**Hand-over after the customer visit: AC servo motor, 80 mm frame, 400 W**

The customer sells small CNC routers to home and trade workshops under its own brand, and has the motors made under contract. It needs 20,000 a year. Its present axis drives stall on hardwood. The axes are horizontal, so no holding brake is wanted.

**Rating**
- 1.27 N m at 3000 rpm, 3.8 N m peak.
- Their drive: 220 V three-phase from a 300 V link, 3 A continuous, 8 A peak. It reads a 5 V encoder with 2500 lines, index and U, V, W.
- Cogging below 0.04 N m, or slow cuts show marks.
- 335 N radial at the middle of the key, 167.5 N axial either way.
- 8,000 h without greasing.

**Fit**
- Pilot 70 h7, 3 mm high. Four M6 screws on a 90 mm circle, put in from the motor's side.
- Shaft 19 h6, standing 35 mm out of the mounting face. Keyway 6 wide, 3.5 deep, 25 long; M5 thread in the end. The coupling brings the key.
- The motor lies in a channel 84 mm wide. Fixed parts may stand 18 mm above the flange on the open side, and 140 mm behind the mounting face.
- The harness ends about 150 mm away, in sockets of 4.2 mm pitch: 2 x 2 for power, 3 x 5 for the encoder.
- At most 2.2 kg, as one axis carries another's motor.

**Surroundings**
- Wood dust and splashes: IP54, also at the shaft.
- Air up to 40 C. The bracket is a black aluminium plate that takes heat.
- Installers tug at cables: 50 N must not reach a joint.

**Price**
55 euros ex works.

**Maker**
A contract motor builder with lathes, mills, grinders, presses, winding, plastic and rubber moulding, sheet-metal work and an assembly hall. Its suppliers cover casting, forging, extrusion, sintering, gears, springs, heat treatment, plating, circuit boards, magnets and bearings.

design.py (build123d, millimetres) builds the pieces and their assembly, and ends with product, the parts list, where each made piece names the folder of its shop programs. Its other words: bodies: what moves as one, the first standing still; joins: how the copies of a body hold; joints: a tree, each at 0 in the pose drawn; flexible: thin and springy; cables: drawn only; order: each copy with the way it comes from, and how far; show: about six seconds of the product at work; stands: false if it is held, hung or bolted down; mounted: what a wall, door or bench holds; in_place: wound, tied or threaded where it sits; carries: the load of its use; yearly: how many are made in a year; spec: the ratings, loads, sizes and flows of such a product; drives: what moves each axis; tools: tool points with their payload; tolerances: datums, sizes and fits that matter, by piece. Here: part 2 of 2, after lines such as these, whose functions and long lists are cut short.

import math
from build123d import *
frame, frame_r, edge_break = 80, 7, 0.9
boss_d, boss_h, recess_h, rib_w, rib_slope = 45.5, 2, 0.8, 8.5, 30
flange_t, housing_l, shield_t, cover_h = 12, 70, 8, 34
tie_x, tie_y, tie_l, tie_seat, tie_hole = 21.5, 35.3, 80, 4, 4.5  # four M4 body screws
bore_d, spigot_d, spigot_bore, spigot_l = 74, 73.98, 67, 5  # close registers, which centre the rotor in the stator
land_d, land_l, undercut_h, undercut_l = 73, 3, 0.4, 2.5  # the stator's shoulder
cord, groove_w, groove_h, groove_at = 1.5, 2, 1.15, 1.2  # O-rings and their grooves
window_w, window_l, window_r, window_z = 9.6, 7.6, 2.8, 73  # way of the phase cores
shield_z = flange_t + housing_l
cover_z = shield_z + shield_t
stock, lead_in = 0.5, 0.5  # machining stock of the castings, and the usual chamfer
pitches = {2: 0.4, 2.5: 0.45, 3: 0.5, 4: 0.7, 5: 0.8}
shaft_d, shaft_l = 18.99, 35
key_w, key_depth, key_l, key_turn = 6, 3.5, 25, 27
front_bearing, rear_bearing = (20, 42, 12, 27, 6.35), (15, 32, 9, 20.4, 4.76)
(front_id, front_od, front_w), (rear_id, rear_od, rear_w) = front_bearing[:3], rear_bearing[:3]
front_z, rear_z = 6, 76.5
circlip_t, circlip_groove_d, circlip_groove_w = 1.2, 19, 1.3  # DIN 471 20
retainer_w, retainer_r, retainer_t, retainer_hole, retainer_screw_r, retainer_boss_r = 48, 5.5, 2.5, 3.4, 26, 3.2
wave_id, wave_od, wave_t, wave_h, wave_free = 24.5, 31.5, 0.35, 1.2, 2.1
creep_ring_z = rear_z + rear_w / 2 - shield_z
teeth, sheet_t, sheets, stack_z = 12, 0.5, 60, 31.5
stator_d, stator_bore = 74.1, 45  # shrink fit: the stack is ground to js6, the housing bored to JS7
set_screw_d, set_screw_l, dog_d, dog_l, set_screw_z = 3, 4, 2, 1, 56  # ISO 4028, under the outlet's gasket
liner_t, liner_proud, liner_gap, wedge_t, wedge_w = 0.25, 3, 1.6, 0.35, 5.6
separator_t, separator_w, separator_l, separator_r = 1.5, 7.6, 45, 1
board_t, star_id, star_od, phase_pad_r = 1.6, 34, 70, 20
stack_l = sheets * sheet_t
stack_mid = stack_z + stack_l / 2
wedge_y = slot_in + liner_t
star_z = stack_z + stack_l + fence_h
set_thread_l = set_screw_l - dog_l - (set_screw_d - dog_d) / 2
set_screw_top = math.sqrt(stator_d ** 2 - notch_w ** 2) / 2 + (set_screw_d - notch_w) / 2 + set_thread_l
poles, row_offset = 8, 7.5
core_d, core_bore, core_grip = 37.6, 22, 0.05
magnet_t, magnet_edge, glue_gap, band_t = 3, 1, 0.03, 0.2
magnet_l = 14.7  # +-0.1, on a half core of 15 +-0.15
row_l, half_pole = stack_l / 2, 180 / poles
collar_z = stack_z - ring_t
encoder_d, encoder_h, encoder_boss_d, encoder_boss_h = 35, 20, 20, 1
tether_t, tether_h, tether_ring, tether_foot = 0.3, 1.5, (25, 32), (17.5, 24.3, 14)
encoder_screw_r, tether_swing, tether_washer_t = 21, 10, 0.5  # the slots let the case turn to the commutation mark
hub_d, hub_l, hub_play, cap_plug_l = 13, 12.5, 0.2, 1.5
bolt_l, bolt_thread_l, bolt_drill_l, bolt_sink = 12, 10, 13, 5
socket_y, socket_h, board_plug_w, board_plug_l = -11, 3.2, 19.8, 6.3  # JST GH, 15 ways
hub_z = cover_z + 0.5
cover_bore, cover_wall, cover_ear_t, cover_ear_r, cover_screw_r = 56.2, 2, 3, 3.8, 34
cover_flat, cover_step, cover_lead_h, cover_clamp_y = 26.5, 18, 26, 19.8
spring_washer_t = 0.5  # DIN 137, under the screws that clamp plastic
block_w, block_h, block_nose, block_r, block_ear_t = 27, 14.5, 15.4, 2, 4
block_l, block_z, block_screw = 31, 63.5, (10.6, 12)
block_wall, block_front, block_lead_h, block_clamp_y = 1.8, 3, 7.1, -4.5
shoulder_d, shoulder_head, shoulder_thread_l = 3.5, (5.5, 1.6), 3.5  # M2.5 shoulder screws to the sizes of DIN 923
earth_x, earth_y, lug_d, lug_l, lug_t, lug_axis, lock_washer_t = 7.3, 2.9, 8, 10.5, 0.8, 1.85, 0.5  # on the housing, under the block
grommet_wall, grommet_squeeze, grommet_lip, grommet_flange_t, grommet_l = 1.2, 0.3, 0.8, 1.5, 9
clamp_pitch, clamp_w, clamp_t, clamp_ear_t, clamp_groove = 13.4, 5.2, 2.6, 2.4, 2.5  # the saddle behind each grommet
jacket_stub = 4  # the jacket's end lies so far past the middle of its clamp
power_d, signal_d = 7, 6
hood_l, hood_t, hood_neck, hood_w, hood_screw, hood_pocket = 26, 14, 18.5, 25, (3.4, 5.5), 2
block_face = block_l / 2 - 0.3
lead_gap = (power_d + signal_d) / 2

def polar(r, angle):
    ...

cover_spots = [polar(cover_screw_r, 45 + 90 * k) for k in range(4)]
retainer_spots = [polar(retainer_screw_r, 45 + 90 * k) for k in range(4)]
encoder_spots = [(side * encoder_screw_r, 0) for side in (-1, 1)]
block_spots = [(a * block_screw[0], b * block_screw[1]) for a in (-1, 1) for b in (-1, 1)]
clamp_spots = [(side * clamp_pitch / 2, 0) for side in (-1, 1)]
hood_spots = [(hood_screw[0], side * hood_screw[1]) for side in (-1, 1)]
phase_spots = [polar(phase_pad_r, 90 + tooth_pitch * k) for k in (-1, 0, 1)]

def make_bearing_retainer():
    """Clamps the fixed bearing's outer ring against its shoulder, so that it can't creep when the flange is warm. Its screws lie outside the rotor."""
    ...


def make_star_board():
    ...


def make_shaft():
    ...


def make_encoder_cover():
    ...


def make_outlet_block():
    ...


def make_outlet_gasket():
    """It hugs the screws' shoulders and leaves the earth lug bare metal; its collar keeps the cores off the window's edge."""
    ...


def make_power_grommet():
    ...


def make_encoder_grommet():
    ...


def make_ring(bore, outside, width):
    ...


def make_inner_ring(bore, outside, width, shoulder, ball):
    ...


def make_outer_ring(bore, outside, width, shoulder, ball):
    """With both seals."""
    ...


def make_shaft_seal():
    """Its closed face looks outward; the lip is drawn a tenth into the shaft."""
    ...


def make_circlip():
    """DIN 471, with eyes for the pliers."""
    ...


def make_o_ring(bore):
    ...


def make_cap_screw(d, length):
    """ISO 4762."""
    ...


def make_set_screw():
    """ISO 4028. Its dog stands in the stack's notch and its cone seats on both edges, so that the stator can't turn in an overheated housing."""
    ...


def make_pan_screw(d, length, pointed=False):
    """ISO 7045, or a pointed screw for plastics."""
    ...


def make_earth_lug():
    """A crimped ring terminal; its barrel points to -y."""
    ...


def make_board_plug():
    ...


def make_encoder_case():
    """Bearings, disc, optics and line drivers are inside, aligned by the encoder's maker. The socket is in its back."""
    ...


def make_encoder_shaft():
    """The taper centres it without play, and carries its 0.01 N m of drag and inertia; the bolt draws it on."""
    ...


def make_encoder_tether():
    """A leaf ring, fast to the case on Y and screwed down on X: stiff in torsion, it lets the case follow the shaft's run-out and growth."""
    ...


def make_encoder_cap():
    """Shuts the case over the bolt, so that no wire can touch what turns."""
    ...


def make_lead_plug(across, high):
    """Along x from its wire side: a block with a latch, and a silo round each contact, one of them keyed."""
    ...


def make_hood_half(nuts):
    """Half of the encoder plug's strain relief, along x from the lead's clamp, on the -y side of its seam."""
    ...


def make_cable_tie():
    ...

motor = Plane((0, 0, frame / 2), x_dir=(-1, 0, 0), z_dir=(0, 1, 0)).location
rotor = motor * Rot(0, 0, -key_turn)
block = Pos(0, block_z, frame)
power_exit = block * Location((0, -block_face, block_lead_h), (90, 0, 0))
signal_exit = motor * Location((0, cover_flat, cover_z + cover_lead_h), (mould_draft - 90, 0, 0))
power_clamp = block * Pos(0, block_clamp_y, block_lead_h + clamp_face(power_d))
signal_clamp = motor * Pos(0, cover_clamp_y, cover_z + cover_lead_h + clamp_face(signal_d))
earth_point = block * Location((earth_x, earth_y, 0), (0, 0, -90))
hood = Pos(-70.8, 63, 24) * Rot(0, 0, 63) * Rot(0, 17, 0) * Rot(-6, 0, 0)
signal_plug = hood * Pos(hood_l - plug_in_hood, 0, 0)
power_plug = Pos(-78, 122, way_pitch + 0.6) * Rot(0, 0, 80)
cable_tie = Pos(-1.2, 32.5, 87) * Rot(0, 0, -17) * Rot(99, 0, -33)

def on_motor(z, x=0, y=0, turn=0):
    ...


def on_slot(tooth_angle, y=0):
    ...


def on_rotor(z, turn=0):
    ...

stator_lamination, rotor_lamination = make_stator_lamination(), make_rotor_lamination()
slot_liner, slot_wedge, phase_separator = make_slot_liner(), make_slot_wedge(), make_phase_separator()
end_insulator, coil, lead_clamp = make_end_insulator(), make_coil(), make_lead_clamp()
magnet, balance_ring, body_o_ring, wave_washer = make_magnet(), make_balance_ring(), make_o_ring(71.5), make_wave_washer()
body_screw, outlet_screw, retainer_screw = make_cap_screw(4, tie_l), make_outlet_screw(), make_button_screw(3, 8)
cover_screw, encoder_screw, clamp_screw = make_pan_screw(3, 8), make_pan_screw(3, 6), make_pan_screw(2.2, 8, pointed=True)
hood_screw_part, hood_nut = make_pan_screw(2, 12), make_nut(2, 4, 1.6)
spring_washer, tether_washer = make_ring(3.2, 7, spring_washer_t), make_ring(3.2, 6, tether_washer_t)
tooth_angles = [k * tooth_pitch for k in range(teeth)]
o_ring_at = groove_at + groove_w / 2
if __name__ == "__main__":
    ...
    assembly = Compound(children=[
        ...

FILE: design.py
        Pos(0, set_screw_z, frame / 2 + set_screw_top) * make_set_screw(),  # Stator set screw-1
        *[on_slot(a) * slot_liner for a in tooth_angles],  # Slot liner
        on_motor(stack_z) * Rot(0, 180, 0) * end_insulator,  # End insulator-1
        on_motor(stack_z + stack_l) * end_insulator,  # End insulator-2
        *[on_motor(stack_mid, turn=a) * coil for a in tooth_angles],  # Coil
        *[on_slot(a, wedge_y + wedge_t) * Rot(90, 0, 0) * slot_wedge for a in tooth_angles],  # Slot wedge
        *[on_slot(a, wedge_y + wedge_t + separator_w / 2) * Rot(0, 0, 90) * Location((0, separator_t / 2, 0), (90, 0, 0)) * phase_separator for a in tooth_angles],  # Phase separator
        on_motor(star_z) * make_star_board(),  # Star board-1
        on_rotor(0) * make_shaft(),  # Shaft-1
        *[on_rotor(stack_z + (k + 1) * sheet_t) * Rot(180, 0, 0) * rotor_lamination for k in range(sheets // 2)],  # Rotor lamination
        *[on_rotor(stack_mid + k * sheet_t, row_offset) * rotor_lamination for k in range(sheets // 2)],  # Rotor lamination
        *[on_rotor(stack_z + (row + 0.5) * row_l - magnet_l / 2, row * row_offset + k * 360 / poles) * magnet for row in range(2) for k in range(poles)],  # Magnet
        on_rotor(stack_z) * make_ring(core_d + 2 * magnet_t, core_d + 2 * (magnet_t + band_t), stack_l),  # Rotor band-1
        *[on_rotor(z, turn) * balance_ring for z, turn in ((collar_z, -half_pole), (stack_z + stack_l, row_offset + half_pole))],  # Balance ring
        on_rotor(front_z) * make_inner_ring(*front_bearing),  # Front bearing inner ring-1
        on_motor(front_z) * make_outer_ring(*front_bearing),  # Front bearing outer ring-1
        on_rotor(rear_z) * make_inner_ring(*rear_bearing),  # Rear bearing inner ring-1
        on_motor(rear_z) * make_outer_ring(*rear_bearing),  # Rear bearing outer ring-1
        on_motor(front_z + front_w) * make_bearing_retainer(),  # Bearing retainer-1
        *[on_motor(front_z + front_w + retainer_t, x, y) * retainer_screw for x, y in retainer_spots],  # Retainer screw
        on_rotor(front_z - circlip_t) * make_circlip(),  # Circlip-1
        *[on_motor(rear_z + rear_w + k * wave_t) * wave_washer for k in range(2)],  # Wave washer
        on_motor(shield_z + creep_ring_z) * make_o_ring(rear_od),  # Bearing O-ring-1
        on_motor(-boss_h) * make_shaft_seal(),  # Shaft seal-1
        earth_point * make_earth_lug(),  # Earth lug-1
        earth_point * Pos(0, 0, lug_t) * make_ring(4.3, lug_d, lock_washer_t),  # Lock washer-1
        earth_point * Pos(0, 0, lug_t + lock_washer_t) * make_pan_screw(4, 5),  # Earth screw-1
        on_motor(cover_z) * make_encoder_case(),  # Encoder case-1
        on_motor(cover_z) * make_encoder_tether(),  # Encoder tether-1
        on_rotor(hub_z) * make_encoder_shaft(),  # Encoder shaft-1
        on_rotor(hub_z + hub_l) * make_cap_screw(4, bolt_l),  # Hub bolt-1
        on_motor(cover_z + encoder_h) * make_encoder_cap(),  # Encoder cap-1
        on_motor(cover_z + encoder_h - socket_h, 0, socket_y) * make_board_plug(),  # Board plug-1
        *[on_motor(cover_z + tether_t, x, y) * tether_washer for x, y in encoder_spots],  # Encoder washer
        *[on_motor(cover_z + tether_t + tether_washer_t, x, y) * encoder_screw for x, y in encoder_spots],  # Encoder screw
        on_motor(cover_z + o_ring_at) * make_o_ring(53.5),  # Cover O-ring-1
        on_motor(cover_z) * make_encoder_cover(),  # Encoder cover-1
        *[on_motor(cover_z + cover_ear_t, x, y) * spring_washer for x, y in cover_spots],  # Cover washer
        *[on_motor(cover_z + cover_ear_t + spring_washer_t, x, y) * cover_screw for x, y in cover_spots],  # Cover screw
        signal_exit * make_encoder_grommet(),  # Encoder grommet-1
        block * make_outlet_gasket(),  # Outlet gasket-1
        block * make_outlet_block(),  # Outlet block-1
        *[block * Pos(x, y, block_ear_t) * outlet_screw for x, y in block_spots],  # Outlet screw
        power_exit * make_power_grommet(),  # Power grommet-1
        *[place * lead_clamp for place in (power_clamp, signal_clamp)],  # Lead clamp
        *[place * Location((x, y, -clamp_ear_t), (180, 0, 0)) * clamp_screw for place in (power_clamp, signal_clamp) for x, y in clamp_spots],  # Clamp screw
        cable_tie * make_cable_tie(),  # Cable tie-1
        power_plug * make_lead_plug(2, 2),  # Power plug-1
        signal_plug * make_lead_plug(3, 5),  # Encoder plug-1
        hood * make_hood_half(nuts=True),  # Plug hood base-1
        hood * Rot(180, 0, 0) * make_hood_half(nuts=False),  # Plug hood lid-1
        *[hood * Location((x, hood_t / 2 - hood_pocket, z), (-90, 0, 0)) * hood_screw_part for x, z in hood_spots],  # Hood screw
        *[hood * Location((x, hood_pocket - hood_t / 2, z), (90, 0, 30)) * hood_nut for x, z in hood_spots],  # Hood nut
    ])


# ---------------------------------------------------------------- the product


def copies(name, count, first=1):
    return [f"{name}-{k}" for k in range(first, first + count)]


def via(point, heading, place=Location()):
    """A point of a cable's way and its heading there, given in the frame of place."""
    at = (place * Pos(*point)).position
    way = ((place * Pos(*heading)).position - place.position).normalized()
    return ["frame", [round(v, 2) for v in at], [round(v, 3) for v in way]]


def put(names, way, travel):
    return {"put": [names] if isinstance(names, str) else names, "from": list(way), "travel": travel}


def stacked(group, names):
    """Sheets that the die presses into one stack."""
    return {"group": group, "steps": [{"put": names[:1]}, *[put(name, behind, 10) for name in names[1:]]]}


ahead, behind, above, below = (0, -1, 0), (0, 1, 0), (0, 0, 1), (0, 0, -1)
stator_sheets, rotor_sheets = copies("Stator lamination", sheets), copies("Rotor lamination", sheets)
liners, wedges, coils, separators = (copies(name, teeth) for name in ("Slot liner", "Slot wedge", "Coil", "Phase separator"))
magnets = copies("Magnet", 2 * poles)
signal_axis, hood_across = via((0, 0, 0), (0, 0, 1), signal_exit)[2], via((0, 0, 0), (0, 1, 0), hood)[2]
encoder = "hollow-shaft encoder 35 mm with bearings and tether, 9 mm taper, 2500 lines, index and 8-pole UVW, RS-422, 5 V"
plug_with_hood = "encoder plug, 15 ways at 4.2 mm, with strain relief hood"
spigot_lands = groove_at / 2, (groove_at + groove_w + spigot_l - lead_in) / 2
power_stub, signal_stub = block_face + block_clamp_y + jacket_stub, cover_flat - cover_clamp_y + jacket_stub

power_way = [
    via((0, 0, -power_stub), (0, 0, 1), power_exit), via((0, 0, grommet_l), (0, 0, 1), power_exit), via(cable_tie.position, (-0.32, -0.95, -0.03)),
    via((-22, 17.8, 84.4), (-1, 0, -0.25)), via((-51.8, 22, 69.8), (-0.84, 0.17, -0.52)), via((-75, 31, 45), (-0.34, 0.44, -0.83)),
    via((-80.6, 54, 19), (-0.02, 0.76, -0.65)), via((-80.8, 69, 8.7), (0, 0.9, -0.43)), via((-81.5, 100, 2.5), (0.05, 1, 0)), via((0, 0, 0), (1, 0, 0), power_plug)]
# One lead, listed as its four laid-up cores, the jacket over them and the shrink sleeve at its end
power_lead = [{"d": 4.6, "finish": "black plastic", "through": power_way},
              {"d": power_d, "finish": "black rubber", "through": power_way[:7]},
              {"d": power_d - 0.5, "finish": "black plastic", "through": power_way[6:8]}]
signal_lead = [
    {"d": signal_d, "finish": "black rubber", "through": [
        via((0, 0, -signal_stub), (0, 0, 1), signal_exit), via((0, 0, grommet_l), (0, 0, 1), signal_exit), via((2, 91, 98), (0.06, -1, 0)), via((3.8, 53, 97.7), (0, -1, 0)),
        via((cable_tie * Pos(0, lead_gap)).position, (-0.17, -0.95, -0.28)), via((-20, 12, 88), (-1, 0, -0.15)), via((-59, 26, 73.4), (-0.79, 0.38, -0.48)),
        via((-80.5, 41, 51), (-0.2, 0.36, -0.9)), via((-77.5, 53, 32.5), (0.42, 0.55, -0.72)), via((0, 0, 0), (1, 0, 0), hood), via((0, 0, 0), (1, 0, 0), signal_plug)]},
]

# Cores inside the motor, in its own frame
core_wire_d, core_y, core_z = 1.7, frame / 2 + block_lead_h, block_z - block_face + power_stub
phase_cores = [
    {"d": core_wire_d, "finish": f"{colour} plastic", "through": [
        via((start[0], core_y + start[1], core_z), (0, 0, 1), motor), via((lane, frame / 2, window_z - 0.8), (0, -1, 0.35), motor),
        via((0.8 * x, y + 7.5, star_z + 7.3), (x / 14, -1, 0), motor), via((x, y, star_z + board_t), (0, -0.3, -1), motor)]}
    for colour, lane, start, (x, y) in zip(("red", "white", "blue"), (2, 0, -2), ((1.3, 0), (0, -1.3), (-1.3, 0)), phase_spots)]
# The earth core stays in the outlet block, with one loop of slack, away from the rotor and the live joints
earth_core = [
    {"d": core_wire_d, "finish": "green plastic", "through": [
        via((0, core_y + 1.3, core_z), (0, 0, 1), motor), via((-5.3, 5.7, 11.6), (-1, 0.1, 0), block), via((-10.4, 4.6, 6.7), (0, -0.3, -1), block),
        via((0, -lug_l - 2, lug_axis), (0, 1, 0), earth_point), via((0, -7, lug_axis), (0, 1, 0), earth_point)]}]
# Seven twisted pairs and the drain wire lie in a bow behind the shut encoder, long enough to plug in with the cover held aside. A pair is listed as one wire
signal_pairs = [
    {"d": 1.2, "finish": f"{colour} plastic", "through": [
        via((*polar(1.7, 90 - side * (22.5 + 45 * k)), -signal_stub), (0, 0, -1), signal_exit),
        via((side * (24 - 1.4 * k), -2, cover_z + cover_lead_h + 1), (0, -1, 0), motor), via((side * (15 - 2.4 * k), socket_y - 3 + 1.4 * k, cover_z + cover_lead_h + 3.5), (-side, 0, 0), motor),
        via((side * (8.4 - 2.4 * k), socket_y, cover_z + encoder_h - socket_h + board_plug_l), (0, 0, -1), motor)]}
    for side, colours in ((1, ("red", "blue", "green", "yellow")), (-1, ("brown", "grey", "white", "black"))) for k, colour in enumerate(colours)]

product = {
    "name": "AC servo motor, 80 mm frame, 400 W",
    "yearly": 20000,
    "pieces": {
        "Front flange": {"folder": "front_flange", "material": "aluminium A380", "finish": "aluminium"},
        "Housing": {"folder": "housing", "material": "aluminium 6063-T6", "finish": "black anodised aluminium"},
        "Rear shield": {"folder": "rear_shield", "material": "aluminium A380", "finish": "aluminium"},
        "Bearing retainer": {"folder": "bearing_retainer", "material": "structural steel S355", "finish": "zinc steel"},
        "Rating label": {"folder": "rating_label", "material": "PET", "finish": "light grey plastic"},
        "Warning label": {"folder": "warning_label", "material": "PET", "finish": "yellow plastic"},
        # The strip comes with its insulating coat on both faces
        "Stator lamination": {"folder": "stator_lamination", "material": "electrical steel M400-50A", "finish": "steel"},
        "Rotor lamination": {"folder": "rotor_lamination", "material": "electrical steel M400-50A", "finish": "steel"},
        "Slot liner": {"folder": "slot_liner", "material": "PET", "finish": "white plastic"},
        "Slot wedge": {"folder": "slot_wedge", "material": "PET", "finish": "white plastic"},
        "Phase separator": {"folder": "phase_separator", "material": "PET", "finish": "white plastic"},
        "End insulator": {"folder": "end_insulator", "material": "PBT-GF30 V0", "finish": "#e4dcc4 plastic"},
        "Star board": {"folder": "star_board", "material": "FR4", "finish": "green plastic"},
        "Shaft": {"folder": "shaft", "material": "alloy steel 42CrMo4", "finish": "steel"},
        "Balance ring": {"folder": "balance_ring", "material": "brass C260", "finish": "brass"},
        "Encoder cover": {"folder": "encoder_cover", "material": "PA6-GF30 V0", "finish": "black plastic"},
        "Outlet block": {"folder": "outlet_block", "material": "PA6-GF30 V0", "finish": "black plastic"},
        "Lead clamp": {"folder": "lead_clamp", "material": "PA6-GF30 V0", "finish": "black plastic"},
        "Outlet gasket": {"folder": "outlet_gasket", "material": "rubber NBR", "finish": "black rubber"},
        "Power grommet": {"folder": "power_grommet", "material": "rubber NBR", "finish": "black rubber"},
        "Encoder grommet": {"folder": "encoder_grommet", "material": "rubber NBR", "finish": "black rubber"},
        "Coil": {"bought": "enamelled copper winding wire 0.5 mm, class F, 73 turns", "material": "copper", "finish": "copper", "grams": 12.5},
        "Magnet": {"bought": f"NdFeB segment magnet N42SH 14 x {magnet_l} x 3, nickel plated", "material": "steel", "finish": "nickel", "grams": 3.6},
        "Rotor band": {"bought": "aramid cord, wound wet with epoxy", "material": "fabric", "finish": "#c9a227 plastic", "grams": 1.1},
        # Both bearings are bought as 2RZ/C3: seals that don't rub, behind the shaft seal, and play for their tight seats
        "Front bearing inner ring": {"bought": "BEARING 6004"},
        "Front bearing outer ring": {"bought": "BEARING 6004"},
        "Rear bearing inner ring": {"bought": "BEARING 6002"},
        "Rear bearing outer ring": {"bought": "BEARING 6002"},
        "Circlip": {"bought": "circlip DIN 471 20 x 1.2", "material": "spring steel", "finish": "blackened steel", "grams": 1.3, "flexible": True},
        "Wave washer": {"bought": f"wave spring washer {wave_id} x {wave_od} x {wave_t}, three waves, free height {wave_free}, 55 N at {wave_h}",
                        "material": "spring steel", "finish": "blackened steel", "grams": 0.85, "flexible": True},
        "Shaft seal": {"bought": "rotary shaft lip seal TC 20 x 28 x 5 NBR", "material": "rubber NBR", "finish": "black rubber", "grams": 3},
        "Body O-ring": {"bought": "ORING 71.5x1.5", "material": "rubber NBR"},
        "Bearing O-ring": {"bought": "ORING 32x1.5", "material": "rubber NBR"},
        "Cover O-ring": {"bought": "ORING 53.5x1.5", "material": "rubber NBR"},
        "Body screw": {"bought": f"ISO4762 M4x{tie_l}"},
        "Retainer screw": {"bought": "ISO7380 M3x8"},
        "Hub bolt": {"bought": f"ISO4762 M4x{bolt_l}"},
        "Outlet screw": {"bought": "shoulder screw M2.5, shoulder 3.5 x 4, hexagon socket", "material": "steel", "finish": "blackened steel", "grams": 0.7,
                         "threads": [{"male": True, "d": 2.5, "pitch": pitches[2.5], "from": [0, 0, -block_ear_t], "to": [0, 0, -block_ear_t - shoulder_thread_l]}]},
        "Stator set screw": {"bought": f"set screw with dog point ISO 4028 M{set_screw_d} x {set_screw_l}, 45H", "material": "steel", "finish": "blackened steel", "grams": 0.15,
                             "threads": [{"male": True, "d": set_screw_d, "pitch": pitches[set_screw_d], "from": [0, 0, 0], "to": [0, 0, -set_thread_l]}]},
        "Clamp screw": {"bought": "TAPPING 2.2x8"},
        "Encoder screw": {"bought": "ISO7045 M3x6"},
        "Cover screw": {"bought": "ISO7045 M3x8"},
        "Earth screw": {"bought": "ISO7045 M4x5"},
        "Hood screw": {"bought": "ISO7045 M2x12"},
        "Hood nut": {"bought": "ISO4032 M2"},
        "Encoder washer": {"bought": "washer DIN 433 3.2 x 6 x 0.5", "material": "steel", "finish": "zinc steel", "grams": 0.08},
        "Cover washer": {"bought": "DIN137 M3"},
        "Lock washer": {"bought": "serrated lock washer DIN 6798 A4.3", "material": "spring steel", "finish": "zinc steel", "grams": 0.1},
        "Earth lug": {"bought": "earth ring terminal DIN 46234 4-1, tinned", "material": "copper", "finish": "tin", "grams": 0.6},
        "Encoder case": {"bought": encoder, "material": "aluminium", "finish": "aluminium", "grams": 40},
        "Encoder shaft": {"bought": encoder, "material": "steel", "finish": "steel", "grams": 10},
        "Encoder tether": {"bought": encoder, "material": "stainless spring steel 301", "finish": "steel", "grams": 1.5, "flexible": True},
        "Encoder cap": {"bought": "blanking plug for a 13.2 mm bore", "material": "PA6", "finish": "black plastic", "grams": 0.2},
        "Board plug": {"bought": "JST GH plug, 15 ways, 50 V 1 A", "material": "PA6", "finish": "white plastic", "grams": 0.4},
        "Cable tie": {"bought": "cable tie 3.6 x 100, trimmed", "material": "PA6", "finish": "black plastic", "grams": 0.4, "flexible": True},
        "Power plug": {"bought": "power plug, 4 ways at 4.2 mm, 600 V 9 A", "material": "PA6", "finish": "white plastic", "grams": 3},
        "Encoder plug": {"bought": plug_with_hood, "material": "PA6", "finish": "white plastic", "grams": 8},
        "Plug hood base": {"bought": plug_with_hood, "material": "PA6", "finish": "black plastic", "grams": 2.3},
        "Plug hood lid": {"bought": plug_with_hood, "material": "PA6", "finish": "black plastic", "grams": 2.3},
    },
    "bodies": {
        "frame": ["Front flange-1"],
        "rotor": ["Shaft-1", *rotor_sheets, *magnets, "Rotor band-1", *copies("Balance ring", 2), "Front bearing inner ring-1", "Rear bearing inner ring-1",
                  "Circlip-1", "Encoder shaft-1", "Hub bolt-1"],
    },
    "joins": [
        # The first sheets lie over the undercut. The housing is shrunk onto the others at 180 C, not pressed
        *[[name, "Housing-1", "press"] for name in stator_sheets[round(undercut_l / sheet_t):]],
        # The impregnating varnish bonds the interlocked stack and its winding into one block
        *[[a, b, "glue"] for a, b in zip(stator_sheets, stator_sheets[1:])],
        ["End insulator-1", stator_sheets[0], "glue"], ["End insulator-2", stator_sheets[-1], "glue"], ["Star board-1", "End insulator-2", "glue"],
        *[[a, b, "glue"] for a, b in [*zip(coils, liners), *zip(wedges, liners), *zip(separators, coils)]],
        *[[name, "Star board-1", "solder"] for name in coils],
        *[[name, "Shaft-1", "press"] for name in [*rotor_sheets, *copies("Balance ring", 2), "Front bearing inner ring-1", "Rear bearing inner ring-1"]],
        *[[name, rotor_sheets[sheets // 4 + k // poles * sheets // 2], "glue"] for k, name in enumerate(magnets)],
        *[["Rotor band-1", name, "glue"] for name in magnets],
        # The flange is warmed to 100 C to take the bearing, so that no force passes the balls
        ["Front bearing outer ring-1", "Front flange-1", "press"], ["Shaft seal-1", "Front flange-1", "press"], ["Encoder cap-1", "Encoder case-1", "press"],
        ["Rating label-1", "Housing-1", "glue"], ["Warning label-1", "Housing-1", "glue"],
        *[[name, "Front flange-1", "glue"] for name in copies("Body screw", 4) + copies("Retainer screw", 4)],
        *[[name, "Housing-1", "glue"] for name in [*copies("Outlet screw", 4), "Stator set screw-1"]],
        *[[name, "Rear shield-1", "glue"] for name in copies("Encoder screw", 2)], ["Hub bolt-1", "Shaft-1", "glue"],
    ],
    "joints": [{"name": "shaft", "type": "hinge", "on": "frame", "moves": "rotor", "at": [0, front_z + front_w / 2, frame / 2], "axis": [0, -1, 0]}],
    # 292 turns a phase give 40 V per 1000 rpm and 0.65 N m/A. Hot and at speed, the rated torque takes 2.3 A and the peak 6.9 A.
    "drives": [{"joint": "shaft", "by": ["Coil-1", "Magnet-1"], "rated": 1.27, "peak": 3.8, "speed": 18000, "brake": False}],
    "tools": [{"on": "Shaft-1", "at": [0, key_l / 2 - shaft_l, frame / 2], "payload_kg": 34}],
    # Power rail: three phases of 220 V from the external drive (300 V link), 2 A rated and 6 A peak, 2.3 and 6.9 when hot. Power plug (9 A), lead of 4 x 0.75 mm2,
    #   U, V and W to the star board and through four coils each to the star point; earth to its own screw on a bare spot of the housing,
    #   which grips the stator, and from there by the bare joint faces and the body screws to flange and rear shield.
    # Encoder rail: 5 V, 0.25 A from the drive. Encoder plug, screened lead of seven pairs (supply, A, B, Z, U, V, W) and a drain wire,
    #   board plug, encoder.
    # There is no brake, fan or stop button: the drive's safety input cuts the phases, and the drive holds the fuses and the overload trip.
    "cables": [*power_lead, *signal_lead, *phase_cores, *earth_core, *signal_pairs],
    "order": [
        put("Front flange-1", behind, 10),
        put("Body O-ring-1", behind, 20),
        # Both bearings and the circlip go on in the open, and come off there again once the retainer's screws are out
        {"group": "rotor", "steps": [
            {"put": ["Shaft-1"]},
            put("Balance ring-1", behind, 80),
            stacked("front core", rotor_sheets[:sheets // 2]), put("@front core", behind, 80),
            stacked("rear core", rotor_sheets[sheets // 2:]), put("@rear core", behind, 80),
            put("Balance ring-2", behind, 80),
            *[put(name, via((0, 0, 0), (*polar(1, k // poles * row_offset + k * 360 / poles), 0), rotor)[2], 15) for k, name in enumerate(magnets)],
            {"put": ["Rotor band-1"], "in_place": "wound"},
            put(["Rear bearing inner ring-1", "Rear bearing outer ring-1"], behind, 35),
            put("Bearing retainer-1", ahead, 60),
            put(["Front bearing inner ring-1", "Front bearing outer ring-1"], ahead, 60),
            put("Circlip-1", ahead, 50)]},
        put("@rotor", behind, 70),
        put(copies("Retainer screw", 4), behind, 95),
        {"group": "stator", "steps": [
            stacked("stator core", stator_sheets), {"put": ["@stator core"]},
            put(liners, behind, 40),
            put("End insulator-1", ahead, 15),
            put("End insulator-2", behind, 15),
            {"put": coils, "in_place": "wound"},
            put(wedges, behind, 50),
            put(separators, behind, 50),
            put("Star board-1", behind, 15),
            put("Housing-1", ahead, 70),
            put("Stator set screw-1", above, 15),
            # The power lead comes clamped in the block. Its earth lug is screwed down with the block held aside, and its phases are soldered in while the housing is open
            put("Outlet gasket-1", above, 10),
            put("Earth lug-1", above, 15), put("Lock washer-1", above, 15), put("Earth screw-1", above, 20),
            {"group": "outlet", "steps": [{"put": ["Outlet block-1"]}, put("Power grommet-1", ahead, 15), put("Lead clamp-1", below, 15), put(copies("Clamp screw", 2), below, 20)]},
            put("@outlet", above, 20),
            put(copies("Outlet screw", 4), above, 25)]},
        put("@stator", behind, 90),
        {"group": "shield", "steps": [
            {"put": ["Rear shield-1"]}, put("Body O-ring-2", ahead, 15), put("Wave washer-2", ahead, 20), put("Wave washer-1", ahead, 20), put("Bearing O-ring-1", ahead, 15)]},
        put("@shield", behind, 30),
        put(copies("Body screw", 4), behind, 100),
        put("Shaft seal-1", ahead, 45),
        # With the rotor locked by current, the encoder goes on at its mark; its case is then turned in the tether's slots to the exact edge of U
        put(["Encoder case-1", "Encoder tether-1", "Encoder shaft-1"], behind, 20),
        put("Hub bolt-1", behind, 30),
        put(copies("Encoder washer", 2), behind, 25),
        put(copies("Encoder screw", 2), behind, 35),
        put("Encoder cap-1", behind, 10),
        put("Cover O-ring-1", behind, 30),
        # The board plug is on the lead, which comes clamped in the cover
        put("Board plug-1", behind, 10),
        {"group": "cover", "steps": [{"put": ["Encoder cover-1"]}, put("Encoder grommet-1", signal_axis, 15), put("Lead clamp-2", ahead, 35), put(copies("Clamp screw", 2, 3), ahead, 40)]},
        put("@cover", behind, 35),
        put(copies("Cover washer", 4), behind, 40),
        put(copies("Cover screw", 4), behind, 50),
        put("Power plug-1", above, 20),
        put(["Encoder plug-1", "Plug hood base-1", "Plug hood lid-1"], above, 40),
        put(copies("Hood nut", 2), [-v for v in hood_across], 8),
        put(copies("Hood screw", 2), hood_across, 20),
        {"put": ["Cable tie-1"], "in_place": "tied"},
        put("Rating label-1", (1, 0, 0), 10),
        put("Warning label-1", above, 10),
    ],
    "show": [{"move": {"shaft": 90}, "seconds": 0.7}, {"move": {"shaft": 180}, "seconds": 0.7}, {"move": {"shaft": -90}, "seconds": 1.2},
             {"move": {"shaft": 1080}, "seconds": 3.4}],
    "carries": [{"on": ["Shaft-1"], "newtons": 335}, {"on": ["Shaft-1"], "newtons": 167.5, "way": [0, 1, 0]}],
    # The stator's shrink fit, the two registers and the seat of the core and its brass rings
    "tolerances": {
        "Housing": {"features": [{"at": [bore_d / 2, 0, z], "size": "JS7"} for z in (spigot_l / 2, stack_mid - flange_t)]},
        "Stator lamination": {"features": [{"at": [stator_d / 2, 0, sheet_t / 2], "size": "js6"}]},
        "Front flange": {"features": [{"at": [spigot_d / 2, 0, flange_t + z], "size": "js6"} for z in spigot_lands]},
        "Rear shield": {"features": [{"at": [spigot_d / 2, 0, -z], "size": "js6"} for z in spigot_lands]},
        "Shaft": {"features": [{"at": [(core_bore + core_grip) / 2, 0, stack_mid], "size": "js6"}]},
    },
    "stands": False,
    "mounted": ["Front flange-1"],
    "spec": {"grams": 1960, "volts": 220, "watts": 400, "ip": 54, "mates": [["Front flange-1", "PCD 90"], ["Shaft-1", "M5"]],
             "loads": [{"joint": "shaft", "newton_metres": 3.8}]},
}
